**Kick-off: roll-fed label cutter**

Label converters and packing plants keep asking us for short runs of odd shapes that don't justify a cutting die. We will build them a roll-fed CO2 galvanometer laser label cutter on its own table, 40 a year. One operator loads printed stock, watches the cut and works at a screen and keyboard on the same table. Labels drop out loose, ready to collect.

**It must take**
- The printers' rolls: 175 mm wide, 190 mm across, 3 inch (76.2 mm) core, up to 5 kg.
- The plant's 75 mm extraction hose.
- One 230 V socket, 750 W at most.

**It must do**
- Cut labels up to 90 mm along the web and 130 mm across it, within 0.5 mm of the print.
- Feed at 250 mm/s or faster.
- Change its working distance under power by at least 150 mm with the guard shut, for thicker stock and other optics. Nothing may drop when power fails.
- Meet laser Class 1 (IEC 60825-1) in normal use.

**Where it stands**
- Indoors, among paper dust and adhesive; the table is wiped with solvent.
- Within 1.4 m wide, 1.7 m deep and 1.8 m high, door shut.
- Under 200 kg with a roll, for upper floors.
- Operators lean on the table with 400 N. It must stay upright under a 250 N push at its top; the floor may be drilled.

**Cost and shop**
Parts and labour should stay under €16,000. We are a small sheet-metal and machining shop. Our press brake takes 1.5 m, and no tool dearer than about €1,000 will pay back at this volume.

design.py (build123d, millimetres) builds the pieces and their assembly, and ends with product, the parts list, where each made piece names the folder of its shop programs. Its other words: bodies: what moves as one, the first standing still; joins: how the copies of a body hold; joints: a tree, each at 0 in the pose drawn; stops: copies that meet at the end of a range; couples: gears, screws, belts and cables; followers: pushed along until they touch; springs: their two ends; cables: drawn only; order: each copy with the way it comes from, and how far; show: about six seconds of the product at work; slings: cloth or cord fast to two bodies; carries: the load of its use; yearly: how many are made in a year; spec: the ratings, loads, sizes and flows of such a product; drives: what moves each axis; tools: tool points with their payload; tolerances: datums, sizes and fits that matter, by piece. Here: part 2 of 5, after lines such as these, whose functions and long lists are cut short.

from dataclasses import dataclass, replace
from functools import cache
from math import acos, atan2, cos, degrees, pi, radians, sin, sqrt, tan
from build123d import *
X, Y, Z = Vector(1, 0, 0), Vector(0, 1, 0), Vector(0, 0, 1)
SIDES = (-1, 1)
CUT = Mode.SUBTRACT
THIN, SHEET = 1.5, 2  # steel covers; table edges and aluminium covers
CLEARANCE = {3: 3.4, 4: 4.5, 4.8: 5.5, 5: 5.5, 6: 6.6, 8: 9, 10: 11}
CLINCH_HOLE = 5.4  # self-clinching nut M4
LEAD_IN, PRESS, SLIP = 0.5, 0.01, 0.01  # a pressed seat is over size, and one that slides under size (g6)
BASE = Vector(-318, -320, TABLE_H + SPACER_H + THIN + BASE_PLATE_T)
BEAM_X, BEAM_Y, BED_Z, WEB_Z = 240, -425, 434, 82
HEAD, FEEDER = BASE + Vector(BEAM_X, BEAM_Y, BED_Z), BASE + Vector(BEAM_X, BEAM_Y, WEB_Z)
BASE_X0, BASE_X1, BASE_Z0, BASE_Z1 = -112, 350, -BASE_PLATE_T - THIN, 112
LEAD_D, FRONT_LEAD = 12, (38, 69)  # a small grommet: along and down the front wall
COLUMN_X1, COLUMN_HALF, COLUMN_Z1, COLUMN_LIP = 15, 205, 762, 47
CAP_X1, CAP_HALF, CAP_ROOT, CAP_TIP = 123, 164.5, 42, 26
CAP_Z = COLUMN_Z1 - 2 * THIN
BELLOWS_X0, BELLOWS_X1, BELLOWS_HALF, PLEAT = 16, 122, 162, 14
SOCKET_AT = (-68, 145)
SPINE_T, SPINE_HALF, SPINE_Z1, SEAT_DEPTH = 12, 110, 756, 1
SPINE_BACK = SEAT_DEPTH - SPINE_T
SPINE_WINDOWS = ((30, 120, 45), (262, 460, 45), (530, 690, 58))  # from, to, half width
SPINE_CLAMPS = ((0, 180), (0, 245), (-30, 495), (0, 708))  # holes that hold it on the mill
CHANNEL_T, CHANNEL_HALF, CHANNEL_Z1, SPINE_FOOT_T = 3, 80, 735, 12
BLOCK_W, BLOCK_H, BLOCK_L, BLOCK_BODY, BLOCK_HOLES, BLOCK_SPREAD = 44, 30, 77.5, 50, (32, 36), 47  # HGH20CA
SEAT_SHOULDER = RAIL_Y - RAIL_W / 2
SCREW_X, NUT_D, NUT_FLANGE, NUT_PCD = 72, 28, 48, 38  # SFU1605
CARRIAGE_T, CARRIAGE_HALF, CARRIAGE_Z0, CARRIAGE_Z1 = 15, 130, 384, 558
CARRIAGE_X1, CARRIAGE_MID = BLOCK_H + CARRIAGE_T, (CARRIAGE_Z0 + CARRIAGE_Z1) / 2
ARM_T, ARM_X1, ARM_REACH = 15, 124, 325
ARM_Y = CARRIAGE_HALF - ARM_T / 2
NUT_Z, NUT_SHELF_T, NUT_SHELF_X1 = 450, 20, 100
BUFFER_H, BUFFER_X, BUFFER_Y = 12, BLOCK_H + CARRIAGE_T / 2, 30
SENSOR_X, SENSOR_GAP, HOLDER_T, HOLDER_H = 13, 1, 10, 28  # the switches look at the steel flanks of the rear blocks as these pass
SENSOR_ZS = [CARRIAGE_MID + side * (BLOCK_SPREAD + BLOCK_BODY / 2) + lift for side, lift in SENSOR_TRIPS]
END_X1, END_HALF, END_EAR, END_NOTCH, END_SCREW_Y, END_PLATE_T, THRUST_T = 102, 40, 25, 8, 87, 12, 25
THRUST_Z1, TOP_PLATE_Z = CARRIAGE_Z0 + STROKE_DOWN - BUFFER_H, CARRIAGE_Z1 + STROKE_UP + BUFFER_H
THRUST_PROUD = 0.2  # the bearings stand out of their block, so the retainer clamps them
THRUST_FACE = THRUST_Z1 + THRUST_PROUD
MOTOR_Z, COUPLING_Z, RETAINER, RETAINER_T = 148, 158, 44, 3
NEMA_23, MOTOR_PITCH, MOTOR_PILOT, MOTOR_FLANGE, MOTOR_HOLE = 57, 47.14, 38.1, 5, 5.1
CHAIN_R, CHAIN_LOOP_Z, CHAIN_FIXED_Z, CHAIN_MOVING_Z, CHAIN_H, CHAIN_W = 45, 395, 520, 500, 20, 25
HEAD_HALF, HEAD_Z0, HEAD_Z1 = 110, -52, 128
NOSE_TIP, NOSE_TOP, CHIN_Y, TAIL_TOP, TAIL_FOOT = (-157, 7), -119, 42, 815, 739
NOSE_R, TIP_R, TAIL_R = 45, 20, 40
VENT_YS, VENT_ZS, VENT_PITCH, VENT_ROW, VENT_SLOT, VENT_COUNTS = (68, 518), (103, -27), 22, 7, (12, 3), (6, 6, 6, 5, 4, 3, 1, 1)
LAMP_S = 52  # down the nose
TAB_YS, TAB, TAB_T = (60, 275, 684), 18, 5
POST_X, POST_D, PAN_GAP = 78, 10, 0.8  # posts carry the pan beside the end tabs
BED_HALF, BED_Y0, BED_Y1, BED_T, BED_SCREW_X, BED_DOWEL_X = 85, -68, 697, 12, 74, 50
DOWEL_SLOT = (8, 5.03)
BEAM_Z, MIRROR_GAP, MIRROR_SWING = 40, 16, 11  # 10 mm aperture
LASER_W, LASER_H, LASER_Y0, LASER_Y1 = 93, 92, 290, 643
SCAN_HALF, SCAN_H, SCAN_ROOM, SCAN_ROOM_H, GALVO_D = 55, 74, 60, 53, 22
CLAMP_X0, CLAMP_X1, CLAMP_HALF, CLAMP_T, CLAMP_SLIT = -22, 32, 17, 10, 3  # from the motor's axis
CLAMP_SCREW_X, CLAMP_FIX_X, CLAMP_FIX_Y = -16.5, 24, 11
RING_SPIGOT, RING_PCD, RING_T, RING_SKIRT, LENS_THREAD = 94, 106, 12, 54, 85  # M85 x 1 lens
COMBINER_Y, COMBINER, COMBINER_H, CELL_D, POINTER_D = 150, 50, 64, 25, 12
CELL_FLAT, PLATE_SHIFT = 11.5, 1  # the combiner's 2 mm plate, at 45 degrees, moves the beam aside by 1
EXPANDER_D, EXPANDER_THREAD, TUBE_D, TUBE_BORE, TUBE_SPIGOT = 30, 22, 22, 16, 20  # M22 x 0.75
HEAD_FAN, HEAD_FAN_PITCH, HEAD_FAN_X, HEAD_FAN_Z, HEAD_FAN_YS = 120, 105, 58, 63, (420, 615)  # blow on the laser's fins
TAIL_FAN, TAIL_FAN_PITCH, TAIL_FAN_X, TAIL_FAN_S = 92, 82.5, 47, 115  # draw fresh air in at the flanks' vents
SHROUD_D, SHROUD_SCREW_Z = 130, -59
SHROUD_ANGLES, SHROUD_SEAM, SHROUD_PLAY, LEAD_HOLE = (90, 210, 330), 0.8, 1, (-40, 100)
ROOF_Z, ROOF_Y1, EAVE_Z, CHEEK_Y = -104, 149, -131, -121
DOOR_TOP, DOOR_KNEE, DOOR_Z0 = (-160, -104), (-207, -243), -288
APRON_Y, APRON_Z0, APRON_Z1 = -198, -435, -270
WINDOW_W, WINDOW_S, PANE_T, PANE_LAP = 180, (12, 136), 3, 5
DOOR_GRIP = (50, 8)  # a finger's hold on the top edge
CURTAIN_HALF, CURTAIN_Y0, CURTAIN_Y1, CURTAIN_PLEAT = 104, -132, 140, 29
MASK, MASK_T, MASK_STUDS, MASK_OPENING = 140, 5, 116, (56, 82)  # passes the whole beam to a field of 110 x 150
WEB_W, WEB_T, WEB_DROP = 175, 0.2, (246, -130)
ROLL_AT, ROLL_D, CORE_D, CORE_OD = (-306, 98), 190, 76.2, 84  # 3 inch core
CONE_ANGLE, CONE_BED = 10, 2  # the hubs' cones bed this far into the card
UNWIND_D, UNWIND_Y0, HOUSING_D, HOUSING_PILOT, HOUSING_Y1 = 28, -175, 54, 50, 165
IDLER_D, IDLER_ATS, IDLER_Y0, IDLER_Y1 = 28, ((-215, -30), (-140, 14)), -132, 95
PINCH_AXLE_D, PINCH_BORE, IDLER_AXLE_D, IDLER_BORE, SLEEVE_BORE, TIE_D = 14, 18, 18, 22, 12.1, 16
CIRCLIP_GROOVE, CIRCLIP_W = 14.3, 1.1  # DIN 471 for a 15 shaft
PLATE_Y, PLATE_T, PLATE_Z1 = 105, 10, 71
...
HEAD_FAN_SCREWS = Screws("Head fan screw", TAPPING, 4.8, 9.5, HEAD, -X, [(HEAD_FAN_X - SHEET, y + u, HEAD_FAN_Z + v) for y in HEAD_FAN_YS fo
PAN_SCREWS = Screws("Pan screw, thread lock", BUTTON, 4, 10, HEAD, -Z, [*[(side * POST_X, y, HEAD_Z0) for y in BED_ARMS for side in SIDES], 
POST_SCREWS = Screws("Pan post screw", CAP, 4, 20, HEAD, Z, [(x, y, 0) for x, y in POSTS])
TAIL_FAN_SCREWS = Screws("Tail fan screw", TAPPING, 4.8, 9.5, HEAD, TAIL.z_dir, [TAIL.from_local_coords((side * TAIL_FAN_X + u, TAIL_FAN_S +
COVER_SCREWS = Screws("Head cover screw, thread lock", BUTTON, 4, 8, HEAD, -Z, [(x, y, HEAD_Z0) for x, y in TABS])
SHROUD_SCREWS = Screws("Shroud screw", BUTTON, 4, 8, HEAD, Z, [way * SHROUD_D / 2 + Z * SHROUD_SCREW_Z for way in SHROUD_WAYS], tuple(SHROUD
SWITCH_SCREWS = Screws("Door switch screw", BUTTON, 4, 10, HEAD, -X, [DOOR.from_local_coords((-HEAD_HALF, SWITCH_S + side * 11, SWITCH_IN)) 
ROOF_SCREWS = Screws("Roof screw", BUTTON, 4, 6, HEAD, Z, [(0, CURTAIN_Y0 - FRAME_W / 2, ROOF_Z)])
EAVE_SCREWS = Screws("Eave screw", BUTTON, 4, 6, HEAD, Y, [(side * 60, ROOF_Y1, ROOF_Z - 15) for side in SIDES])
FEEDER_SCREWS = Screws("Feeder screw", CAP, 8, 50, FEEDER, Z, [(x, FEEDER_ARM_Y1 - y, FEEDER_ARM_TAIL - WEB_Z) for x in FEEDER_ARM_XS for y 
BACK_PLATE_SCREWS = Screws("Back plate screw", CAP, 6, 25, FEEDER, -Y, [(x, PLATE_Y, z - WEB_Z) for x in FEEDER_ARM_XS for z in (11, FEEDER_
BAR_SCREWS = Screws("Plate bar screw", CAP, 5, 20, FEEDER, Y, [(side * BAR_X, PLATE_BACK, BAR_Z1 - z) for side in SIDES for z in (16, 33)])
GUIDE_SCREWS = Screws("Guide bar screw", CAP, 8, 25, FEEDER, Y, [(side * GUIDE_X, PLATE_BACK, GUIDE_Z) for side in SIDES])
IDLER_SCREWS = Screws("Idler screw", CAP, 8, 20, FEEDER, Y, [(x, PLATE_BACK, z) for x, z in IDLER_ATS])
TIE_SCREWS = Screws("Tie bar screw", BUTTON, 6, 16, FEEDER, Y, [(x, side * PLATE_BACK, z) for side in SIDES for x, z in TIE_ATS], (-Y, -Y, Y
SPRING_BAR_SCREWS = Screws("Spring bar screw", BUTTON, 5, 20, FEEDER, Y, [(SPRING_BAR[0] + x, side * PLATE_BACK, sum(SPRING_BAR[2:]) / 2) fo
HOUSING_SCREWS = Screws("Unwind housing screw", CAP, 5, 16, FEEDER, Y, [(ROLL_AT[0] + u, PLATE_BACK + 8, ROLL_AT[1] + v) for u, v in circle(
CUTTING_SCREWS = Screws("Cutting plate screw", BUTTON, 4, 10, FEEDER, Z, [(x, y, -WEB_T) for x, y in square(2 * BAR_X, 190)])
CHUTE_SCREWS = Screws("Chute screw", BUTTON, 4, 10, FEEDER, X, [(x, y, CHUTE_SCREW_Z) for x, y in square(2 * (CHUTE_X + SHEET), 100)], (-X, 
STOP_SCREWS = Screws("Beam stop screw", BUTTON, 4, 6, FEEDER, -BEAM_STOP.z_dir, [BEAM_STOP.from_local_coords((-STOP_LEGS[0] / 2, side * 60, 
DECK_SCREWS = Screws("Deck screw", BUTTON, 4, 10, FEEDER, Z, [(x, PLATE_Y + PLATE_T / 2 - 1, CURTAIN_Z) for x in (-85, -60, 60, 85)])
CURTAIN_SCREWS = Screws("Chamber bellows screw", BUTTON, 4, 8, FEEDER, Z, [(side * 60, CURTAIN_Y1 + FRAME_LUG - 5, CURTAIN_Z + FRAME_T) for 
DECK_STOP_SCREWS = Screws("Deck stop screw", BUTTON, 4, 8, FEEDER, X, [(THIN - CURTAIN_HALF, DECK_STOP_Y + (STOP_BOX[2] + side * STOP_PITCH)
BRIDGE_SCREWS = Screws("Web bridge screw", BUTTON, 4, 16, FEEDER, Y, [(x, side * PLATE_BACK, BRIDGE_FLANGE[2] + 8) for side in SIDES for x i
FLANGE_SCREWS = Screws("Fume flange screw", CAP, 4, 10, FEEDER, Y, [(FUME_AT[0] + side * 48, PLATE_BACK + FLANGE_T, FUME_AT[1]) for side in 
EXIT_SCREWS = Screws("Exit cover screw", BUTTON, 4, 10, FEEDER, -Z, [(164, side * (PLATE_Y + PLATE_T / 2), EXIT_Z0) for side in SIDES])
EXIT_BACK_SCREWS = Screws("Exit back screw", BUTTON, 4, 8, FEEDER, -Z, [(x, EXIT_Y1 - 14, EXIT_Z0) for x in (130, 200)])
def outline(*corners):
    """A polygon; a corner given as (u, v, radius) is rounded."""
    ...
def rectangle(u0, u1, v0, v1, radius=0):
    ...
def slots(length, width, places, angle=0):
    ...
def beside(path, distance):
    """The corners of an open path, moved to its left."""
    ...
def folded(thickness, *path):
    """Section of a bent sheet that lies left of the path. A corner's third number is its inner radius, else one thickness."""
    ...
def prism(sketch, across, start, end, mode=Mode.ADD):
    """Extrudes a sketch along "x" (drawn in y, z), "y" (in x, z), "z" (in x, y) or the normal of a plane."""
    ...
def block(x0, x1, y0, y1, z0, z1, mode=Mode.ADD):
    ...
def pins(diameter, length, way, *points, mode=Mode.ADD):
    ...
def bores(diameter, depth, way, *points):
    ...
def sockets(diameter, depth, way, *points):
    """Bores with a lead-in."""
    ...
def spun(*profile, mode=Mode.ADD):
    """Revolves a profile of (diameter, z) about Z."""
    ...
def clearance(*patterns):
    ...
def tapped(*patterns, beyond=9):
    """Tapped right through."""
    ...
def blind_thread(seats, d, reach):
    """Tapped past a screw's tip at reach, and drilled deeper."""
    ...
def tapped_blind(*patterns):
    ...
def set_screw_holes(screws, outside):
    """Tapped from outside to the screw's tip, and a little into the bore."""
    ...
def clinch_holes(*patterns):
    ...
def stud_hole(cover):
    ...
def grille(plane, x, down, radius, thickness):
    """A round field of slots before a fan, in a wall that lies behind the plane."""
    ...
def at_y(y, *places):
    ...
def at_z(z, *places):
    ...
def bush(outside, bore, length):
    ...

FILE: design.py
# ---------------------------------------------------------------- column
def make_spine_foot():
    with BuildPart() as part:
        prism(rectangle(BASE_X0 + THIN, 38, -120, 120, 3), "z", 0, SPINE_FOOT_T)
        prism(rectangle(-90, -30, -60, 60, 12), "z", 0, SPINE_FOOT_T, CUT)
        sockets(6, SPINE_FOOT_T, -Z, *at_z(SPINE_FOOT_T, *SPINE_DOWELS))
        clearance(FOOT_SCREWS)
    return part.part


def make_spine_plate():
    """Two milled seats carry the rails and the ball screw's three plates, and their shoulders line them all up."""
    with BuildPart() as part:
        prism(rectangle(-SPINE_HALF, SPINE_HALF, SPINE_FOOT_T, SPINE_Z1), "x", SPINE_BACK, SEAT_DEPTH)
        for z0, z1, half in (*SPINE_WINDOWS, (SPINE_Z1 - 16, SPINE_Z1 + 30, 25)):
            prism(rectangle(-half, half, z0, z1, 12), "x", SPINE_BACK, SEAT_DEPTH, CUT)
        bores(9, SPINE_T, X, *[(SPINE_BACK, y, z) for y, z in SPINE_CLAMPS])
        block(0, SEAT_DEPTH, SEAT_SHOULDER, SPINE_HALF, 0, SPINE_Z1, CUT)
        block(0, SEAT_DEPTH, -SPINE_HALF, -SEAT_SHOULDER, 0, SPINE_Z1, CUT)
        tapped(RAIL_SCREWS, MOTOR_PLATE_SCREWS, THRUST_SCREWS, TOP_PLATE_SCREWS, CAP_SCREWS, CHAIN_FOOT_SCREWS)
        tapped_blind(HOLDER_SCREWS)
    return part.part


def make_switch_holder():
    with BuildPart() as part:
        prism(rectangle(SPINE_BACK, SENSOR_X + 9, -HOLDER_H / 2, HOLDER_H / 2, 3), "y", SPINE_HALF, SPINE_HALF + HOLDER_T)
        bores(8, HOLDER_T, Y, (SENSOR_X, SPINE_HALF, 0))
        clearance(HOLDER_SCREWS.seen_from(BASE + Z * SENSOR_ZS[0]))
    return part.part


def make_spine_channel():
    back = BASE_X0 + THIN
    with BuildPart() as part:
        prism(folded(CHANNEL_T, (SPINE_BACK, CHANNEL_HALF), (back, CHANNEL_HALF), (back, -CHANNEL_HALF), (SPINE_BACK, -CHANNEL_HALF)), "z", SPINE_FOOT_T, CHANNEL_Z1)
        clinch_holes(COLUMN_SCREWS)
    return part.part


def make_column_cover():
    lip = COLUMN_HALF - COLUMN_LIP
    with BuildPart() as part:
        prism(folded(THIN, (COLUMN_X1, lip), (COLUMN_X1, COLUMN_HALF), (BASE_X0, COLUMN_HALF), (BASE_X0, -COLUMN_HALF), (COLUMN_X1, -COLUMN_HALF), (COLUMN_X1, -lip)), "z", BASE_Z1 - 1, COLUMN_Z1 - THIN)
        bores(12.2, THIN, Y, (SOCKET_AT[0], -COLUMN_HALF, SOCKET_AT[1]))
        clearance(COLUMN_SCREWS)
        stud_hole("Column cover")
    return part.part


def make_column_top():
    with BuildPart() as part:
        prism(rectangle(BASE_X0, COLUMN_X1, -COLUMN_HALF, COLUMN_HALF, 2 * THIN), "z", -THIN, 0)
    return part.part


def make_column_cap():
    """Roof of the upper bellows, with a tapered skirt in front and behind."""
    top, root = CAP_Z + THIN, COLUMN_X1 + 1
    with BuildPart() as part:
        prism(folded(THIN, (CAP_HALF, top - CAP_ROOT), (CAP_HALF, top), (-CAP_HALF, top), (-CAP_HALF, top - CAP_ROOT)), "x", root, CAP_X1)
        prism(outline((root, top - CAP_ROOT), (CAP_X1, top - CAP_TIP), (CAP_X1, top - CAP_ROOT)), "y", -CAP_HALF, CAP_HALF, CUT)
        for y in (-70, 30):
            prism(folded(THIN, (root, top), (SEAT_DEPTH, top), (SEAT_DEPTH, top - 21)), "y", y, y + 40)
        clearance(CAP_SCREWS)
    return part.part


def end_plate(z0, z1):
    """A T-shaped plate round the ball screw. It stands on the rails' seats, and its notch fits over their shoulders."""
    notch, wide = SEAT_SHOULDER + 0.05, END_SCREW_Y + 12
    half = [(END_NOTCH, notch, 6.5), (0, notch), (0, wide), (END_EAR, wide), (END_EAR, END_HALF, 6.5), (END_X1, END_HALF, 6)]
    prism(outline(*half, *[(x, -y, *radius) for x, y, *radius in half[::-1]]), "z", z0, z1)


def make_motor_plate():
    with BuildPart() as part:
        end_plate(MOTOR_Z, MOTOR_Z + END_PLATE_T)
        sockets(MOTOR_PILOT + 0.1, END_PLATE_T, Z, (SCREW_X, 0, MOTOR_Z))
        clearance(MOTOR_PLATE_SCREWS)
        tapped(LIFT_MOTOR_SCREWS)
    return part.part


def make_thrust_block():
    _, outside, width = BEARINGS["7001"]
    with BuildPart() as part:
        end_plate(THRUST_Z1 - THRUST_T, THRUST_Z1)
        sockets(outside, 2 * width - THRUST_PROUD, -Z, (SCREW_X, 0, THRUST_Z1))
        bores(outside - 4, THRUST_T, -Z, (SCREW_X, 0, THRUST_Z1))
        blind_thread([Location((BUFFER_X, side * BUFFER_Y, THRUST_Z1)) for side in SIDES], 4, 8)
        clearance(THRUST_SCREWS)
        tapped_blind(RETAINER_SCREWS)
    return part.part


def make_top_plate():
    with BuildPart() as part:
        end_plate(TOP_PLATE_Z, TOP_PLATE_Z + END_PLATE_T)
        sockets(BEARINGS["6000"][1], END_PLATE_T - 1.5, -Z, (SCREW_X, 0, TOP_PLATE_Z + END_PLATE_T))
        bores(BEARINGS["6000"][1] - 3, END_PLATE_T, Z, (SCREW_X, 0, TOP_PLATE_Z))
        bores(4, END_PLATE_T, Z, *[(BUFFER_X, side * BUFFER_Y, TOP_PLATE_Z) for side in SIDES])
        clearance(TOP_PLATE_SCREWS)
    return part.part


def make_retainer():
    with BuildPart() as part:
        prism(rectangle(-RETAINER / 2, RETAINER / 2, -RETAINER / 2, RETAINER / 2, 5), "z", 0, RETAINER_T)
        bores(23, RETAINER_T, Z, (0, 0, 0))
        clearance(RETAINER_SCREWS.seen_from(BASE + Vector(SCREW_X, 0, THRUST_FACE)))
    return part.part


def make_thrust_sleeve():
    return bush(16, SLEEVE_BORE, 10)


def make_carriage_plate():
    with BuildPart() as part:
        prism(rectangle(-CARRIAGE_HALF, CARRIAGE_HALF, CARRIAGE_Z0, CARRIAGE_Z1), "x", BLOCK_H, CARRIAGE_X1)
        prism(rectangle(-59, -31, CHAIN_MOVING_Z + 4, CHAIN_MOVING_Z + 46, 8), "x", BLOCK_H, CARRIAGE_X1, CUT)
        clearance(BLOCK_SCREWS, ARM_SCREWS, CHAIN_END_SCREWS)
    return part.part


def make_carriage_arm():
    """Reaches under the optical bed. Its datum is the base's, moved into its middle plane."""
    datum, seat = BASE + Y * ARM_Y, BED_Z - BED_T
    with BuildPart() as part:
        prism(outline((CARRIAGE_X1, CARRIAGE_Z0), (ARM_REACH, CARRIAGE_Z0), (ARM_REACH, seat), (ARM_X1, seat, 5), (ARM_X1, CARRIAGE_Z1), (CARRIAGE_X1, CARRIAGE_Z1)), "y", -ARM_T / 2, ARM_T / 2)
        clearance(SHELF_END_SCREWS.seen_from(datum))
        tapped_blind(*[screws.seen_from(datum) for screws in (ARM_SCREWS, FRAME_SCREWS, BED_SCREWS, PAN_SCREWS)])
        sockets(5, 10, -Z, (BEAM_X + BED_DOWEL_X, 0, seat))
    return part.part


def make_nut_shelf():
    half = CARRIAGE_HALF - ARM_T
    with BuildPart() as part:
        block(CARRIAGE_X1, NUT_SHELF_X1, -half, half, NUT_Z, NUT_Z + NUT_SHELF_T)
        sockets(NUT_D + 0.5, NUT_SHELF_T, Z, (SCREW_X, 0, NUT_Z))
        tapped_blind(SHELF_END_SCREWS, NUT_SCREWS)
    return part.part


def make_bellows_frame():
    inner = ARM_Y - 10
    with BuildPart() as part:
        prism(rectangle(BELLOWS_X0, ARM_X1, -BELLOWS_HALF, BELLOWS_HALF, 2), "z", 0, SHEET)
        prism(rectangle(0, END_X1, -inner, inner, 5), "z", 0, SHEET, CUT)
        prism(rectangle(0, SENSOR_X + 13, PLEAT + 4 - BELLOWS_HALF, BELLOWS_HALF - PLEAT - 4, 3), "z", 0, SHEET, CUT)
        clearance(*[screws.seen_from(BASE + Z * CARRIAGE_Z1) for screws in (FRAME_SCREWS, BELLOWS_SCREWS)])
    return part.part


# ---------------------------------------------------------------- head
def make_optical_bed():
    """One dowel places it, and the other, in a slot, lines it up."""
    with BuildPart() as part:
        prism(rectangle(-BED_HALF, BED_HALF, BED_Y0, BED_Y1, 15), "z", -BED_T, 0)
        prism(rectangle(-55, 25, 360, 510, 15), "z", -BED_T, 0, CUT)
        sockets(RING_SPIGOT, BED_T, Z, (0, 0, -BED_T))
        sockets(5, BED_T, Z, (BED_DOWEL_X, BED_ARMS[0], -BED_T))
        prism(slots(*DOWEL_SLOT, [(BED_DOWEL_X, BED_ARMS[1])], 90), "z", -BED_T, 0, CUT)
        clearance(BED_SCREWS, LASER_SCREWS, COMBINER_SCREWS, RING_SCREWS, POST_SCREWS)
        tapped(SERVO_SCREWS, BRACKET_SCREWS)
    return part.part


def make_scan_block():
    """Holds both galvanometers, square to each other, over the lens."""
    with BuildPart() as part:
        block(-SCAN_HALF, SCAN_HALF, -SCAN_HALF, SCAN_HALF, 0, SCAN_H)
        sockets(RING_SPIGOT, 5, Z, (0, 0, 0))
        bores(SCAN_ROOM, SCAN_ROOM_H, Z, (0, 0, 0))
        sockets(GALVO_D, SCAN_H - BEAM_Z + 10, -Z, (-MIRROR_GAP, 0, SCAN_H))
        sockets(GALVO_D, SCAN_HALF - 20, Y, (0, -SCAN_HALF, BEAM_Z))
        bores(14, SCAN_HALF - 10, -Y, (-MIRROR_GAP, SCAN_HALF, BEAM_Z))
        bores(EXPANDER_D + 0.5, 6, -Y, (-MIRROR_GAP, SCAN_HALF, BEAM_Z))
        for plane in CLAMP_PLANES:
            sockets(5, 10, -plane.z_dir, plane.from_local_coords((CLAMP_FIX_X, 0, 0)))
        tapped_blind(RING_SCREWS, GALVO_SCREWS)
    return part.part


def make_galvanometer_clamp(slit=True):
    """Drawn shut on its motor in a setting jig, with the mirror at 45 degrees to the slot; a dowel in the slot keeps that angle."""
    with BuildPart() as part:
        prism(rectangle(CLAMP_X0, CLAMP_X1, -CLAMP_HALF, CLAMP_HALF, 1.5), "z", 0, CLAMP_T)
        sockets(GALVO_D, CLAMP_T, -Z, (0, 0, CLAMP_T))
        prism(slots(*DOWEL_SLOT, [(CLAMP_FIX_X, 0)]), "z", 0, CLAMP_T, CUT)
        bores(CLEARANCE[4], CLAMP_T, Z, *[(CLAMP_FIX_X, side * CLAMP_FIX_Y, 0) for side in SIDES])
        bores(CLEARANCE[4], CLAMP_HALF, Y, (CLAMP_SCREW_X, 0, CLAMP_T / 2))
        bores(4, CLAMP_HALF, -Y, (CLAMP_SCREW_X, 0, CLAMP_T / 2))
        if slit:
            block(CLAMP_X0, 0, -CLAMP_SLIT / 2, CLAMP_SLIT / 2, 0, CLAMP_T, CUT)
    return part.part


def make_lens_ring():
    """Centres the scan block over the lens; the shroud slips over its skirt."""
    outside, spigot, foot, seat = SHROUD_D - 2 * SHEET - SHROUD_PLAY, RING_SPIGOT - 0.05, -BED_T - RING_SKIRT, -BED_T - RING_T
    with BuildPart() as part:
        spun((LENS_THREAD + 1, 4), (spigot - 1, 4), (spigot, 4 - LEAD_IN), (spigot, -BED_T), (outside, -BED_T), (outside, foot + 1), (outside - 2, foot),
             (116, foot), (116, seat), (LENS_THREAD, seat), (LENS_THREAD, -BED_T), (LENS_THREAD + 1, -BED_T))
        clearance(RING_SCREWS)
        tapped(SHROUD_SCREWS, beyond=1)
    return part.part


def make_combiner_block():
    """Holds the expander, the combiner's cell and the red pointer. Its datum is under the cell."""
    datum, half = HEAD + Vector(-MIRROR_GAP, COMBINER_Y, 0), COMBINER / 2
    with BuildPart() as part:
        block(-half, half, -half, half, 0, COMBINER_H)
        sockets(CELL_D, COMBINER_H - BEAM_Z + 12, -Z, (0, 0, COMBINER_H))
        bores(12, COMBINER, Y, (0, -half, BEAM_Z))
        bores(EXPANDER_THREAD, 7, Y, (0, -half, BEAM_Z))
        bores(EXPANDER_THREAD - 0.8, 10, Y, (0, -half, BEAM_Z))
        sockets(TUBE_SPIGOT, 7, -Y, (-PLATE_SHIFT, half, BEAM_Z))
        sockets(POINTER_D, half, -X, (half, 0, BEAM_Z))
        set_screw_holes(OPTIC_SCREWS.seen_from(datum), 10)
        tapped_blind(COMBINER_SCREWS.seen_from(datum))
    return part.part


TUBE_Y0 = COMBINER_Y + COMBINER / 2 - 6


def make_beam_tube():
    length, spigot = LASER_Y0 - TUBE_Y0 - 0.5, TUBE_SPIGOT - 0.1
    with BuildPart() as part:
        spun((TUBE_BORE, 0), (spigot - 1, 0), (spigot, LEAD_IN), (spigot, 6), (TUBE_D, 6), (TUBE_D, length), (TUBE_BORE, length))
    return part.part


def make_fan_bracket():
    """Its datum is on the bed, under the middle of the fan's inner face."""
    datum = HEAD + Vector(HEAD_FAN_X, HEAD_FAN_YS[0], 0)
    with BuildPart() as part:
        prism(folded(SHEET, (-24, 0), (0, 0), (0, HEAD_FAN_Z + HEAD_FAN / 2)), "y", -HEAD_FAN / 2, HEAD_FAN / 2)
        bores(102, SHEET, -X, (0, 0, HEAD_FAN_Z))
        clearance(BRACKET_SCREWS.seen_from(datum), HEAD_FAN_SCREWS.seen_from(datum))
    return part.part


HEAD_PROFILE = [(TAIL_FOOT, HEAD_Z0, TAIL_R), (TAIL_TOP, HEAD_Z1, TAIL_R), (NOSE_TOP, HEAD_Z1, NOSE_R), (*NOSE_TIP, TIP_R), (CHIN_Y, HEAD_Z0, 2 * SHEET)]
PAN_START, PAN_END = 40, TAIL_FOOT - 40


def make_head_cover():
    """Tail, top and nose in one rolled sheet, between the flanks."""
    bends = [(y, z, radius - SHEET) for y, z, radius in HEAD_PROFILE[:4]]
    with BuildPart() as part:
        prism(folded(SHEET, (PAN_END + PAN_GAP, HEAD_Z0), *bends, yz(CHIN, PAN_START - PAN_GAP)), "x", SHEET - HEAD_HALF, HEAD_HALF - SHEET)
        bores(8.2, SHEET, NOSE.z_dir, NOSE.from_local_coords((0, LAMP_S, 0)))
        for side in SIDES:
            grille(TAIL, side * TAIL_FAN_X, TAIL_FAN_S, 43, SHEET)
        clearance(TAIL_FAN_SCREWS)
    return part.part


def flank():
    vents = [(y + column * VENT_PITCH, z + way * row * VENT_ROW) for y in VENT_YS for z, way in zip(VENT_ZS, SIDES) for column, count in enumerate(VENT_COUNTS) for row in range(count)]
    prism(outline(*HEAD_PROFILE), "x", 0, SHEET)
    prism(slots(*VENT_SLOT, vents), "x", 0, SHEET, CUT)


def make_right_flank():
    with BuildPart() as part:
        flank()
    return part.part


def make_left_flank():
    """Notched for the two arms and for the cables."""
    with BuildPart() as part:
        flank()
        prism(rectangle(BED_ARMS[0] - 10, BED_ARMS[0] + 10, HEAD_Z0 - 10, 2 - BED_T, 2), "x", 0, SHEET, CUT)
        prism(rectangle(BED_ARMS[1] - 36, BED_ARMS[1] + 40, HEAD_Z0 - 10, 24 - BED_T, 2), "x", 0, SHEET, CUT)
        prism(rectangle(-BEAM_Y - CHAIN_R - 20, -BEAM_Y - CHAIN_R + 20, HEAD_Z0 - 10, 112, 8), "x", 0, SHEET, CUT)
    return part.part


def make_cover_tab():
    with BuildPart() as part:
        block(-TAB / 2, TAB / 2, -TAB / 2, TAB / 2, 0, TAB_T)
        bores(4, TAB_T, Z, (0, 0, 0))
    return part.part


def make_pan_post():
    foot = HEAD_Z0 + SHEET
    with BuildPart() as part:
        pins(POST_D, -BED_T - foot, Z, (0, 0, foot))
        tapped_ends(4, POST_SCREWS.length - BED_T, (-BED_T, 1), (foot, -1))
    return part.part

def make_head_pan():
    half, gap = HEAD_HALF - SHEET - PAN_GAP, SHROUD_D / 2 + 3
    with BuildPart() as part:
        prism(folded(SHEET, yz(CHIN, PAN_START), (CHIN_Y, HEAD_Z0), (PAN_END, HEAD_Z0)), "x", -half, half)
        prism(outline((-gap, 90, 60), (gap, 90, 60), (gap, 195), (-gap, 195)), CHIN, -1, 3, CUT)
        prism(outline((-gap, 20), (gap, 20), (gap, gap, 20), (-gap, gap, 20)), "z", HEAD_Z0, 0, CUT)
        bores(LEAD_D, SHEET, Z, (*LEAD_HOLE, HEAD_Z0))
        clearance(PAN_SCREWS, COVER_SCREWS)
    return part.part


# ---------------------------------------------------------------- hood
def make_shroud():
    """A rolled tube with its seam to the front. Its bore is left uncoated, and three screws centre it on the lens ring."""
    with BuildPart() as part:
        spun((SHROUD_D - 2 * SHEET, ROOF_Z), (SHROUD_D, ROOF_Z), (SHROUD_D, -BED_T), (SHROUD_D - 2 * SHEET, -BED_T))
        prism(outline((0, 0), *circle(2 * SHROUD_D, (270 - SHROUD_SEAM / 2, 270 + SHROUD_SEAM / 2))), "z", ROOF_Z, 0, CUT)
        clearance(SHROUD_SCREWS)
    return part.part


def make_hood_roof():
    with BuildPart() as part:
        prism(folded(SHEET, (ROOF_Y1, EAVE_Z), (ROOF_Y1, ROOF_Z), (DOOR_TOP[0] + 2.5, ROOF_Z)), "x", SHEET - HEAD_HALF, HEAD_HALF - SHEET)
        bores(SHROUD_D - 2 * SHEET, SHEET, -Z, (0, 0, ROOF_Z))
        bores(LEAD_D, SHEET, -Z, (*LEAD_HOLE, ROOF_Z))
        bores(4, SHEET, -Z, *at_z(ROOF_Z, *square(MASK_STUDS)))
        clearance(ROOF_SCREWS, EAVE_SCREWS)
    return part.part


def make_field_mask():
    """Soaks up the beam wherever the mirrors swing it past the field, so that none reaches the bellows or leaves the chamber."""
    width, length = MASK_OPENING
    with BuildPart() as part:
        prism(rectangle(-MASK / 2, MASK / 2, -MASK / 2, MASK / 2, 6), "z", -MASK_T, 0)
        prism(rectangle(-width / 2, width / 2, -length / 2, length / 2, 3), "z", -MASK_T, 0, CUT)
        bores(5, MASK_T, -Z, *at_z(0, *square(MASK_STUDS)))
    return part.part


DOOR_PATH = [DOOR_TOP, DOOR_KNEE, (DOOR_KNEE[0], DOOR_Z0)]


def cheek():
    top, knee, foot = beside(DOOR_PATH, SHEET + 0.5)
    brow = (top[0] + (ROOF_Z - top[1]) * (top[0] - knee[0]) / (top[1] - knee[1]), ROOF_Z)
    step = DOOR_Z0 + 3
    prism(outline(brow, (*knee, SHEET), (foot[0], step), (APRON_Y, step), (APRON_Y, APRON_Z0), (CHEEK_Y, APRON_Z0, 3), (CHEEK_Y, -215, 60),
                  (CHEEK_Y + 28, EAVE_Z, 22), (ROOF_Y1, EAVE_Z), (ROOF_Y1, ROOF_Z, 2 * SHEET)), "x", 0, SHEET)


def make_right_cheek():
    with BuildPart() as part:
        cheek()
    return part.part


def make_left_cheek():
    with BuildPart() as part:
        cheek()
        clearance(SWITCH_SCREWS.seen_from(HEAD - X * HEAD_HALF))
    return part.part


def make_apron():
    with BuildPart() as part:
        block(SHEET - HEAD_HALF, HEAD_HALF - SHEET, APRON_Y, APRON_Y + SHEET, APRON_Z0, APRON_Z1)
    return part.part


def make_door():
    with BuildPart() as part:
        prism(folded(SHEET, *DOOR_PATH), "x", -HEAD_HALF, HEAD_HALF)
        prism(rectangle(-DOOR_GRIP[0] / 2, DOOR_GRIP[0] / 2, -DOOR_GRIP[1], DOOR_GRIP[1], 3), DOOR, 0, SHEET)
        prism(rectangle(-WINDOW_W / 2, WINDOW_W / 2, *WINDOW_S, 2), DOOR, -1, 3, CUT)
    return part.part


def make_window():
    with BuildPart() as part:
        prism(rectangle(-WINDOW_W / 2 - PANE_LAP, WINDOW_W / 2 + PANE_LAP, WINDOW_S[0] - PANE_LAP, WINDOW_S[1] + PANE_LAP, 4), "z", 0, PANE_T)
    return part.part


# ---------------------------------------------------------------- feeder frame
def exit_plate_holes(side):
    """What both plates have, worked from the inner face: bearing seat, tie bar seats, cam bore, cable hole."""
    way, face, (_, outside, width) = Y * side, side * PLATE_Y, BEARINGS["6001"]
    sockets(outside, width, way, *at_y(face, ROLLER_AT))
    bores(outside - 4, PLATE_T, way, *at_y(face, ROLLER_AT))
    sockets(12, TIE_SINK, way, *at_y(face, *TIE_ATS))
    sockets(10, PLATE_T, way, *at_y(face, CAM_AT))
    bores(11, PLATE_T, way, *at_y(face, PANEL_LEAD))
    clearance(TIE_SCREWS, SPRING_BAR_SCREWS, BRIDGE_SCREWS)
    tapped_blind(EXIT_SCREWS)


def make_back_plate():
    (x, z), (mx, mz) = ROLL_AT, FEED_MOTOR_AT
    with BuildPart() as part:
        prism(outline((PLATE_X1, PLATE_Z0, 3), (PLATE_X1, PLATE_Z1, 34), (-205, PLATE_Z1, 40), (x + 22, z + 44, 30), (x - 44, z + 44, 40), (x - 44, z - 20, 40), (-224, -52, 20), (-125, PLATE_Z0, 30)), "y", PLATE_Y, PLATE_BACK)
        exit_plate_holes(1)
        bores(HOUSING_PILOT, PLATE_T, Y, *at_y(PLATE_Y, ROLL_AT))
        sockets(BEARINGS["6802"][0], TIE_SINK, Y, *at_y(PLATE_Y, *IDLER_ATS))
        bores(8, PLATE_T, Y, *at_y(PLATE_Y, *PROBE_ATS.values()))
        bores(11, PLATE_T, Y, *at_y(PLATE_Y, MOTOR_LEAD, DECK_STOP_AT))
        prism(slots(39 + BELT_SLACKEN, 39, [FEED_MOTOR_AT]), "y", PLATE_Y, PLATE_BACK, CUT)
        prism(slots(CLEARANCE[5] + BELT_SLACKEN, CLEARANCE[5], [(mx + u, mz + v) for u, v in square(MOTOR_PITCH)]), "y", PLATE_Y, PLATE_BACK, CUT)
        clearance(BACK_PLATE_SCREWS, BAR_SCREWS, GUIDE_SCREWS, IDLER_SCREWS)
        bores(SPIGOT_D - 2 * SHEET, PLATE_T, Y, *at_y(PLATE_Y, FUME_AT))
        tapped(HOUSING_SCREWS, FLANGE_SCREWS)
        tapped_blind(DECK_SCREWS)
    return part.part


def make_front_plate():
    with BuildPart() as part:
        prism(outline((EXIT_X0 + 2, PLATE_Z0, 3), (PLATE_X1, PLATE_Z0, 3), (PLATE_X1, PLATE_Z1, 34), (EXIT_X0 + 2, PLATE_Z1, 3)), "y", -PLATE_BACK, -PLATE_Y)
        exit_plate_holes(-1)
    return part.part


def make_feeder_arm():
    datum, tail = FEEDER + X * FEEDER_ARM_XS[0], FEEDER_ARM_TAIL - WEB_Z
    with BuildPart() as part:
        prism(outline((PLATE_BACK, -WEB_Z), (FEEDER_ARM_Y1, -WEB_Z), (FEEDER_ARM_Y1, tail), (FEEDER_ARM_Y1 - 76, tail, 8), (FEEDER_ARM_Y1 - 120, FEEDER_ARM_H - WEB_Z, 8), (PLATE_BACK, FEEDER_ARM_H - WEB_Z)), "x", -ARM_T / 2, ARM_T / 2)
        sockets(6, FEEDER_ARM_TAIL, -Z, (0, FEEDER_DOWEL_Y, tail))
        clearance(FEEDER_SCREWS.seen_from(datum))
        tapped_blind(BACK_PLATE_SCREWS.seen_from(datum))
    return part.part


def make_plate_bar():
    datum = FEEDER + X * BAR_X
    with BuildPart() as part:
        block(-BAR_W / 2, BAR_W / 2, -PLATE_Y, PLATE_Y, BAR_Z1 - BAR_H, BAR_Z1)
        tapped(CHUTE_SCREWS.seen_from(datum))
        tapped_blind(BAR_SCREWS.seen_from(datum), CUTTING_SCREWS.seen_from(datum))
    return part.part


def make_cutting_plate():
    """The frame that the web lies on under the beam; what is cut out drops through it. It has no edge: the laser cuts."""
    with BuildPart() as part:
        prism(rectangle(-CHUTE_X - 2, CHUTE_X + 2, 2 - PLATE_Y, PLATE_Y - 2, 3), "z", BAR_Z1, -WEB_T)
        prism(rectangle(-DROP[0] / 2, DROP[0] / 2, -DROP[1] / 2, DROP[1] / 2, 2), "z", BAR_Z1, -WEB_T, CUT)
        clearance(CUTTING_SCREWS)
    return part.part


FLOOR_PATH, ROOF_PATH = [*CHUTE_FLOOR[::-1], (-CHUTE_X, CHUTE_Z1)], [(CHUTE_X, CHUTE_Z1), *CHUTE_ROOF]


def make_chute_floor():
    """Chute and tray are one weldment, anodised inside so that it soaks up the beam, and coated outside only."""
    with BuildPart() as part:
        prism(folded(SHEET, *FLOOR_PATH), "y", SHEET - CHUTE_HALF, CHUTE_HALF - SHEET)
        clearance(CHUTE_SCREWS, STOP_SCREWS)
    return part.part


def make_chute_roof():
    with BuildPart() as part:
        prism(folded(SHEET, *ROOF_PATH), "y", SHEET - CHUTE_HALF, CHUTE_HALF - SHEET)
        clearance(CHUTE_SCREWS)
    return part.part


def make_chute_side():
    """Its tongue rises between the plate bars to the cutting plate."""
    floor, roof, step, tongue = beside(FLOOR_PATH, SHEET), beside(ROOF_PATH, SHEET), BAR_Z1 - BAR_H - 0.5, DROP[0] / 2 - 0.5
    with BuildPart() as part:
        prism(outline(*floor[:-1], (floor[-1][0], step), (-tongue, step), (-tongue, BAR_Z1 - 0.5), (tongue, BAR_Z1 - 0.5), (tongue, step), (roof[0][0], step), *roof[1:]), "y", 0, SHEET)
    return part.part


def make_chamber_tray():
    """The chamber's floor round the chute, and a fixed wall inside the apron and the cheeks, which lap it at every height."""
    half, relief, ledge, rear = CURTAIN_HALF, 5, -WEB_SLOT / 2, PLATE_Y - 0.5
    inner, front, foot, nose = half - relief, TRAY_Y0 + relief, PLATE_Z0 + relief, CURTAIN_Y0 - 1
    with BuildPart() as part:
        prism(folded(SHEET, (TRAY_Y0, TRAY_Z1), (TRAY_Y0, PLATE_Z0), (rear, PLATE_Z0)), "x", -inner, inner)
        block(-half, half, TRAY_Y0, TRAY_Y0 + SHEET, foot, TRAY_Z1)
        prism(folded(SHEET, (-half, ledge), (-half, PLATE_Z0), (-inner, PLATE_Z0)), "y", front, PLATE_Y - 7)
        prism(folded(SHEET, (inner, PLATE_Z0), (half, PLATE_Z0), (half, ledge)), "y", front, -BRIDGE_HALF - 2)
        for x in (-half, half - SHEET):
            block(x, x + SHEET, TRAY_Y0 + SHEET + 0.5, nose, foot, TRAY_Z1)
        block(inner, EXIT_X0 - 0.5, CHEEK_Y + 28, rear, PLATE_Z0, PLATE_Z0 + SHEET)
        block(-CHUTE_X - SHEET, CHUTE_X + SHEET, -CHUTE_HALF, CHUTE_HALF, PLATE_Z0, PLATE_Z0 + SHEET, CUT)
        bores(10, SHEET, X, *[(-half, y, z) for _, y, z in CHUTE_SCREWS.points[:2]])  # for the key
    return part.part


def make_web_bridge():
    """Leads the web from the guide bar over the feed roller and out; the roller reaches up through its window."""
    x0, x1, foot = BRIDGE_FLANGE
    with BuildPart() as part:
        prism(folded(SHEET, (BRIDGE_X1, BRIDGE_Z), (BRIDGE_X0, BRIDGE_Z), BRIDGE_LIP), "y", -BRIDGE_HALF, BRIDGE_HALF)
        prism(folded(SHEET, (PLATE_Y, foot), (PLATE_Y, BRIDGE_Z), (-PLATE_Y, BRIDGE_Z), (-PLATE_Y, foot)), "x", x0, x1)
        prism(rectangle(NIP_X - BRIDGE_WINDOW / 2, NIP_X + BRIDGE_WINDOW / 2, -ROLLER_HALF - 1.5, ROLLER_HALF + 1.5, 1), "z", BRIDGE_Z - SHEET, BRIDGE_Z, CUT)
        clinch_holes(BRIDGE_SCREWS)
    return part.part


ELBOW_L = FUME_Y - PLATE_BACK - FLANGE_T


def mitred_tube(length):
    with BuildPart() as part:
        add(bush(SPIGOT_D, SPIGOT_D - 2 * SHEET, length + SPIGOT_D))
        split(bisect_by=Plane((0, 0, length), z_dir=Z - X), keep=Keep.BOTTOM)
    return part.part


def make_fume_elbow():
    return mitred_tube(ELBOW_L)


def make_spigot():
    return mitred_tube(SPIGOT_L)


def make_fume_flange():
    with BuildPart() as part:
        pins(SPIGOT_D + 8, FLANGE_T, Y, *at_y(PLATE_BACK, FUME_AT))
        prism(slots(112, 18, [FUME_AT]), "y", PLATE_BACK, PLATE_BACK + FLANGE_T)
        bores(SPIGOT_D - 2 * SHEET, FLANGE_T, Y, *at_y(PLATE_BACK, FUME_AT))
        clearance(FLANGE_SCREWS)
    return part.part


def make_beam_stop():
    """Covers the chute's floor. Its top edge lies under the plate bar, where no label can lodge on it.
    Its lower leg is flatter, and throws what it reflects against the roof, away from the open mouth."""
    upper, lower = STOP_LEGS
    with BuildPart() as part:
        prism(folded(STOP_T, (-upper, 0), (0, 0, STOP_R), *circle(2 * lower, [STOP_BEND])), "y", -STOP_W / 2, STOP_W / 2)
        fillet(part.edges().filter_by(GeomType.LINE).sort_by(SortBy.LENGTH)[:4], 4)
        bores(4, STOP_T, Z, *[BEAM_STOP.to_local_coords(point + BEAM_STOP.z_dir * SHEET) for point in STOP_SCREWS.points])
    return part.part


def make_deck():
    """Carries the chamber's bellows, and roofs the room behind the back plate."""
    top, hem, opening = CURTAIN_Z, WEB_SLOT / 2, CURTAIN_HALF - CURTAIN_PLEAT - 2
    with BuildPart() as part:
        prism(folded(THIN, (CURTAIN_HALF, hem), (CURTAIN_HALF, top), (-CURTAIN_HALF, top), (-CURTAIN_HALF, hem)), "y", CURTAIN_Y0, EXIT_Y1)
        for x in (-CURTAIN_HALF, CURTAIN_HALF - 5):
            block(x, x + 5, PLATE_Y - 1, PLATE_BACK + 1, 0, top, CUT)
        block(CURTAIN_HALF - 5, CURTAIN_HALF, PLATE_BACK, EXIT_Y1, 0, top, CUT)
        prism(rectangle(-opening, opening, CURTAIN_Y0 - 20, 100, 8), "z", PLATE_Z1, top, CUT)
        clearance(DECK_SCREWS, DECK_STOP_SCREWS)
        clinch_holes(CURTAIN_SCREWS)
    return part.part


def make_exit_cover():
    """The upper shell. Behind its outlet the pinch roller turns outward."""
    with BuildPart() as part:
        prism(folded(THIN, (EXIT_X1, EXIT_SEAM_Z + EXIT_SEAM), (EXIT_X1, EXIT_Z1, EXIT_R - THIN), (EXIT_X0, EXIT_Z1)), "y", EXIT_Y0 + THIN, EXIT_Y1)
        prism(rectangle(-PLATE_Y, PLATE_Y, EXIT_SEAM_Z - 5, OUTLET_Z1, 3), "x", EXIT_X1 - THIN, EXIT_X1, CUT)
    return part.part


def make_exit_pan():
    with BuildPart() as part:
        prism(folded(THIN, (EXIT_X0, EXIT_Z0), (EXIT_X1, EXIT_Z0), (EXIT_X1, EXIT_SEAM_Z)), "y", EXIT_Y0 + THIN, EXIT_Y1)
        for y in STITCH_YS:
            block(EXIT_X1 - THIN, EXIT_X1, y, y + STITCH, EXIT_SEAM_Z, EXIT_SEAM_Z + EXIT_SEAM)
        clearance(EXIT_SCREWS, EXIT_BACK_SCREWS)
    return part.part


def make_exit_face():
    foot = EXIT_SEAM_Z + EXIT_SEAM
    with BuildPart() as part:
        prism(outline((EXIT_X0, foot), (EXIT_X1, foot), (EXIT_X1, EXIT_Z1, EXIT_R), (EXIT_X0, EXIT_Z1)), "y", EXIT_Y0, EXIT_Y0 + THIN)
        bores(16.2, THIN, Y, *at_y(EXIT_Y0, *BUTTON_ATS))
        bores(14, THIN, Y, *at_y(EXIT_Y0, CAM_AT))
    return part.part


def make_exit_pan_face():
    with BuildPart() as part:
        prism(outline((EXIT_X0, EXIT_Z0), (EXIT_X1, EXIT_Z0, 2 * THIN), (EXIT_X1, EXIT_SEAM_Z), (EXIT_X0, EXIT_SEAM_Z)), "y", EXIT_Y0, EXIT_Y0 + THIN)
        for x in STITCH_XS:
            block(x, x + STITCH, EXIT_Y0, EXIT_Y0 + THIN, EXIT_SEAM_Z, EXIT_SEAM_Z + EXIT_SEAM)
        bores(14, THIN, Y, *at_y(EXIT_Y0, ROLLER_AT))
        bores(10.2, THIN, Y, *at_y(EXIT_Y0, DIAL_AT))
        bores(16.2, THIN, Y, *at_y(EXIT_Y0, LIFT_BUTTON_AT))
    return part.part


def make_exit_back():
    right, top = EXIT_X1 - THIN - 2, EXIT_Z1 - THIN - 1
    with BuildPart() as part:
        prism(folded(THIN, (EXIT_Y1 - 24, PLATE_Z0), (EXIT_Y1, PLATE_Z0), (EXIT_Y1, top)), "x", EXIT_X0, right)
        prism(outline((EXIT_X0, PLATE_Z0), (right, PLATE_Z0), (right, top, EXIT_R - 2), (EXIT_X0, top)), "y", 0, EXIT_Y1, Mode.INTERSECT)
        prism(folded(THIN, (EXIT_X0 + 1, EXIT_Y1), (GUARD_X, EXIT_Y1), (GUARD_X, PLATE_BACK + 4.5)), "z", PLATE_Z0 + 5, top)
        bores(GUARD_HOLE, THIN, X, (GUARD_X, *GUARD_LEAD))
        clinch_holes(EXIT_BACK_SCREWS)
    return part.part


# ---------------------------------------------------------------- feeder shafts and rollers: their z is the feeder's y, their x points up
def tapped_ends(d, reach, *ends):
    blind_thread([Location(Plane((0, 0, z), z_dir=Z * way)) for z, way in ends], d, reach)


def make_tie_bar():
    """One of the two is the rocker's pivot."""
    end, shoulder, seat = PLATE_Y + TIE_SINK, ROCKER_Y - 0.2, 11.95
    half = [(TIE_D, shoulder), (seat, shoulder), (seat, end - LEAD_IN), (seat - 1, end), (0, end)]
    with BuildPart() as part:
        spun(*half, *[(d, -z) for d, z in half[::-1]])
        tapped_ends(6, TIE_SCREWS.length - PLATE_T + TIE_SINK, (end, 1), (-end, -1))
    return part.part


def make_spring_bar():
    x0, x1, z0, z1 = SPRING_BAR
    with BuildPart() as part:
        block(x0, x1, -PLATE_Y, PLATE_Y, z0, z1)
        bores(SPRING_POCKET, SPRING_Z + SPRING_L - z0, Z, *[(SPRING_X, side * (ROCKER_Y + ROCKER_T / 2), z0) for side in SIDES])
        tapped_blind(SPRING_BAR_SCREWS)
    return part.part


FEED_SEAT, FEED_SEAT_SPAN = BEARINGS["6001"][0] + PRESS, (PLATE_Y - 0.1, PLATE_BACK)


def make_feed_shaft():
    front, rear, (shoulder, seat_end), end = EXIT_Y0 - 1, BELT_Y + BELT_W + 3, FEED_SEAT_SPAN, FEED_SEAT - 0.04
    half = [(ROLLER_CORE, ROLLER_HALF), (16, ROLLER_HALF), (16, shoulder), (FEED_SEAT, shoulder), (FEED_SEAT, seat_end - 1), (end, seat_end)]
    with BuildPart() as part:
        spun((0, front), (11, front), (end, front + LEAD_IN), *[(d, -z) for d, z in half[::-1]], *half, (end, rear - LEAD_IN), (11, rear), (0, rear))
        block(PULLEY_FLAT, 8, -8, 8, PULLEY_Y - 6, PULLEY_Y + 6, CUT)
    return part.part


def make_roller_sleeve():
    """Skimmed to size on a mandrel, so that it runs true to its bore and every turn feeds the same length."""
    return bush(ROLLER_D, ROLLER_CORE + 0.05, 2 * ROLLER_HALF)


def roller_tube(outside, bore, bearing, z0, z1):
    """A tube with a bearing seat in each end."""
    seat, width = BEARINGS[bearing][1] - PRESS, BEARINGS[bearing][2]
    with BuildPart() as part:
        spun((seat + 0.6, z0), (outside - 1, z0), (outside, z0 + LEAD_IN), (outside, z1 - LEAD_IN), (outside - 1, z1), (seat + 0.6, z1), (seat, z1 - 0.3),
             (seat, z1 - width), (bore, z1 - width), (bore, z0 + width), (seat, z0 + width), (seat, z0 + 0.3))
    return part.part


def roller_axle(bar, bearing, start, z0, z1, end):
    """Bright bar with a bearing seat at each end, for a tube that runs from z0 to z1."""
    seat, width = BEARINGS[bearing][0] - SLIP, BEARINGS[bearing][2]
    spun((0, start), (seat - 1, start), (seat, start + LEAD_IN), (seat, z0 + width), (bar, z0 + width), (bar, z1 - width), (seat, z1 - width), (seat, end - LEAD_IN), (seat - 1, end), (0, end))


PINCH_HALF, PINCH_SPACER = ROCKER_Y - 3, 3


def make_pinch_roller():
    return roller_tube(PINCH_D, PINCH_BORE, "6801", -PINCH_HALF, PINCH_HALF)


def make_pinch_axle():
    end = ROCKER_Y + ROCKER_T
    with BuildPart() as part:
        roller_axle(PINCH_AXLE_D, "6801", -end, -PINCH_HALF, PINCH_HALF, end)
    return part.part


def make_pinch_spacer():
    return bush(14.5, SLEEVE_BORE, PINCH_SPACER)


ROCKER_BORES = [(TIE_ATS[0], 12), (PINCH_AT, 11.96)]  # runs on the tie bar; pressed on the pinch axle


def make_rocker_arm():
    """Swings on the upper tie bar; the cam lifts it by its flat underside, and the spring sits on its peg."""
    (px, pz), (nx, nz), heel = TIE_ATS[0], PINCH_AT, CAM_AT[1] + CAM_FLAT + CAM_GAP
    with BuildPart() as part:
        prism(outline((px - 13, pz - 13, 10), (CAM_AT[0] - 9, heel), (CAM_AT[0] + 9, heel, 2), (nx - 10, nz - 12, 8), (nx + 12, nz - 12, 10), (nx + 12, SPRING_Z, 6),
                      (SPRING_X + 2, SPRING_Z), (SPRING_X + 2, SPRING_Z + 6), (SPRING_X - 2, SPRING_Z + 6), (SPRING_X - 2, SPRING_Z), (SPRING_X - 14, SPRING_Z, 6),
                      (px + 8, pz + 12, 10), (px - 13, pz + 12, 10)), "y", 0, ROCKER_T)
        for at, d in ROCKER_BORES:
            bores(d, ROCKER_T, Y, *at_y(0, at))
    return part.part


KNOB_FLOOR, CAM_FILLET = 6, 0.5
CAM_FLATS = [(KNOB_Y - 9, KNOB_Y + 6), *[(y - 8, y + 8) for y in (-ROCKER_Y - ROCKER_T / 2, ROCKER_Y + ROCKER_T / 2)]]


def make_cam_shaft():
    """Two flats let the rocker down; a quarter turn lifts it."""
    front, journal, rear = KNOB_Y - 5, 9.9, PLATE_Y - WAVE_GAP
    profile = [(0, front), (journal - 1, front), (journal, front + LEAD_IN), (journal, -PLATE_Y), (CAM_D, -PLATE_Y), (CAM_D, rear), (journal, rear),
               (journal, PLATE_BACK - LEAD_IN), (journal - 1, PLATE_BACK), (0, PLATE_BACK)]
    with BuildPart() as part:
        revolve(Plane.XZ * outline(*[(-d / 2, z) for d, z in profile]), Axis.Z)
        for span in CAM_FLATS:
            prism(rectangle(CAM_FLAT, CAM_D, *span, CAM_FILLET), "y", -CAM_D, CAM_D, CUT)
    return part.part


def make_cam_knob():
    half = KNOB_L / 2
    with BuildPart() as part:
        spun((0, -half), (KNOB_D - 6, -half), (KNOB_D, 3 - half), (KNOB_D, half - LEAD_IN), (KNOB_D - 1, half), (10, half), (10, -KNOB_FLOOR), (0, -KNOB_FLOOR))
        bores(5, KNOB_D / 2, X, (0, 0, 0))
        bores(LEVER_D + 0.1, LEVER_SINK, Y, (0, -KNOB_D / 2, 0))
    return part.part


def make_idler_tube():
    return roller_tube(IDLER_D, IDLER_BORE, "6802", IDLER_Y0, IDLER_Y1)


def make_idler_axle():
    end = PLATE_Y + TIE_SINK
    with BuildPart() as part:
        roller_axle(IDLER_AXLE_D, "6802", IDLER_Y0 - 3, IDLER_Y0, IDLER_Y1, end)
        spun((CIRCLIP_GROOVE, IDLER_Y0 - CIRCLIP_W), (IDLER_AXLE_D, IDLER_Y0 - CIRCLIP_W), (IDLER_AXLE_D, IDLER_Y0), (CIRCLIP_GROOVE, IDLER_Y0), mode=CUT)
        tapped_ends(IDLER_SCREWS.d, IDLER_SCREWS.length - PLATE_T + TIE_SINK, (end, 1))
    return part.part


def make_idler_spacer():
    return bush(17.5, BEARINGS["6802"][0] + 0.1, PLATE_Y - IDLER_Y1 - 0.3)


def make_guide_bar():
    with BuildPart() as part:
        spun((0, -PLATE_BACK), (GUIDE_D - 2, -PLATE_BACK), (GUIDE_D, 1 - PLATE_BACK), (GUIDE_D, PLATE_Y), (0, PLATE_Y))
        tapped_ends(8, GUIDE_SCREWS.length - PLATE_T, (PLATE_Y, 1))
    return part.part


def make_web_guide():
    half, bore = COLLAR_W / 2, GUIDE_D + 0.1
    with BuildPart() as part:
        spun((bore, -half), (COLLAR_D - 1, -half), (COLLAR_D, LEAD_IN - half), (COLLAR_D, half - LEAD_IN), (COLLAR_D - 1, half), (bore, half))
        bores(4, COLLAR_D / 2, X, (0, 0, 0))
    return part.part


UNWIND_SEAT = PLATE_Y + 2
DISC_Y, DISC_T, DISC_HUB, DISC_FLAT, BRAKE_SPRING_L = HOUSING_Y1 + 2, 4, 16, 6.5, 17
UNWIND_NECK, UNWIND_Y1 = DISC_Y + 14, DISC_Y + DISC_T + BRAKE_SPRING_L + 23


def make_unwind_housing():
    seat, width = BEARINGS["6004"][1] - PRESS, BEARINGS["6004"][2]
    front, pilot, flange = UNWIND_SEAT, HOUSING_PILOT - 0.05, PLATE_BACK + 8
    with BuildPart() as part:
        spun((seat + 1, front), (pilot - 1, front), (pilot, front + LEAD_IN), (pilot, PLATE_BACK), (75, PLATE_BACK), (75, flange), (HOUSING_D, flange), (HOUSING_D, HOUSING_Y1),
             (seat + 1, HOUSING_Y1), (seat, HOUSING_Y1 - LEAD_IN), (seat, HOUSING_Y1 - width), (seat - 5, HOUSING_Y1 - width), (seat - 5, front + width), (seat, front + width), (seat, front + LEAD_IN))
        with PolarLocations(32, 3):
            Cylinder(CLEARANCE[5] / 2, 2 * HOUSING_Y1, mode=CUT)
    return part.part


def make_unwind_shaft():
    seat, neck, end = BEARINGS["6004"][0] - SLIP, UNWIND_NECK, UNWIND_Y1
    with BuildPart() as part:
        spun((0, UNWIND_Y0), (UNWIND_D - 3, UNWIND_Y0), (UNWIND_D, UNWIND_Y0 + 1.5), (UNWIND_D, PLATE_Y), (26, PLATE_Y), (26, UNWIND_SEAT), (seat, UNWIND_SEAT), (seat, HOUSING_Y1 - LEAD_IN),
             (19, HOUSING_Y1), (DISC_HUB, HOUSING_Y1), (DISC_HUB, neck), (8, neck), (8, neck + 4), (10, neck + 4), (10, end - 1), (8, end), (0, end))
        block(DISC_FLAT, DISC_HUB, -DISC_HUB, DISC_HUB, HOUSING_Y1 + 1, neck, CUT)
    return part.part


def cone(z):
    """A hub's diameter; z = 0 is the roll's end."""
    return CORE_D + 2 * (z + CONE_BED) * tan(radians(CONE_ANGLE))


def make_roll_hub():
    """Its cone is pushed into the roll's core, and wedges cores from 74 to 77.5."""
    bore, tip, flange, end = UNWIND_D + 0.1, -12, 4, 16.5
    with BuildPart() as part:
        spun((bore, tip), (cone(tip), tip), (cone(flange), flange), (CORE_OD, flange), (CORE_OD, flange + 2), (64, flange + 2), (62, flange + 4), (45, flange + 4), (45, end - LEAD_IN), (44, end),
             (bore + 1, end), (bore, end - LEAD_IN))
        bores(5, 23, X, (0, 0, HUB_Y - WEB_W / 2))
    return part.part


def make_brake_disc():
    with BuildSketch() as keyed:
        Circle(DISC_HUB / 2 + 0.15)
        split(bisect_by=Plane.YZ.offset(DISC_FLAT + 0.15), keep=Keep.BOTTOM)
    with BuildPart() as part:
        pins(HOUSING_D, DISC_T, Z, (0, 0, 0))
        prism(keyed.sketch, "z", 0, DISC_T, CUT)
    return part.part


def make_friction_washer():
    return bush(HOUSING_D, 36, DISC_Y - HOUSING_Y1)


PINCH_SPRING, BRAKE_SPRING = (10, 1.2), (22, 2)  # outside, wire


def make_pinch_spring():
    return bush(PINCH_SPRING[0], PINCH_SPRING[0] - 2 * PINCH_SPRING[1], SPRING_L)


def make_brake_spring():
    return bush(BRAKE_SPRING[0], BRAKE_SPRING[0] - 2 * BRAKE_SPRING[1], BRAKE_SPRING_L)


# ---------------------------------------------------------------- standard parts
HEADS = {CAP: {3: (5.5, 3), 4: (7, 4), 5: (8.5, 5), 6: (10, 6), 8: (13, 8), 10: (16, 10)}, BUTTON: {4: (7.6, 2.2), 5: (9.5, 2.75), 6: (10.5, 3.3), 8: (14, 4.4)}, TAPPING: {4.8: (9.1, 4)}}


def hexagon(across_flats, z0, z1, mode=Mode.ADD):
    prism(outline(*circle(across_flats / cos(pi / 6), range(0, 360, 60))), "z", z0, z1, mode)


@cache
def make_screw(standard, d, length):
    shank = [(d, 0), (d, 0.8 * d - length), (1, -length), (0, -length)] if standard == TAPPING else [(d, 0), (d, 0.12 * d - length), (0.77 * d, -length), (0, -length)]
    across, high = HEADS[standard][d] if standard in HEADS else (d, 0)
    crown = {CAP: [(0.9 * across, high), (across, 0.9 * high), (across, 0)], BUTTON: [(0.55 * across, high), (across, 0.25 * high), (across, 0)],
             TAPPING: [(0.67 * across, high), (across, 0.6 * high), (across, 0)], SET: []}[standard]
    with BuildPart() as part:
        spun((0, high), *crown, *shank)
        hexagon({CAP: 0.8, BUTTON: 0.42, TAPPING: 0.5, SET: 0.5}[standard] * d, high - 0.4 * d, high, CUT)
    return part.part


def fitted(screws):
    screw = make_screw(screws.standard, screws.d, screws.length)
    return [Location(screws.datum) * seat * screw for seat in screws.seats()]


@cache
def make_nut(d, across_flats, height):
    with BuildPart() as part:
        hexagon(across_flats, 0, height)
        bores(d, height, Z, (0, 0, 0))
    return part.part


def make_pin(d, length):
    with BuildPart() as part:
        spun((0, 0), (0.8 * d, 0), (d, 0.1 * d), (d, length - 0.1 * d), (0.8 * d, length), (0, length))
    return part.part


def make_stud(d, length):
    with BuildPart() as part:
        spun((0, 0), (d, 0), (d, length - 0.12 * d), (0.77 * d, length), (0, length))
    return part.part


def make_nylon_nut():
    with BuildPart() as part:
        add(make_nut(4, 7, 3.2))
        spun((4, 3.2), (6.6, 3.2), (5.6, 5), (4, 5))
    return part.part


def make_clinch_nut():
    with BuildPart() as part:
        spun((4, -0.9), (CLINCH_HOLE, -0.9), (CLINCH_HOLE, 0), (7.9, 0), (7.9, 2), (4, 2))
    return part.part


def make_clip():
    with BuildPart() as part:
        spun((8, 0), (16, 0), (16, 1), (8, 1))
        block(2, 8, -3.3, 3.3, 0, 1, CUT)
    return part.part


def make_circlip():
    with BuildPart() as part:
        add(bush(17.8, CIRCLIP_GROOVE, 1))
        block(0, 10, -1, 1, 0, 1, CUT)
    return part.part
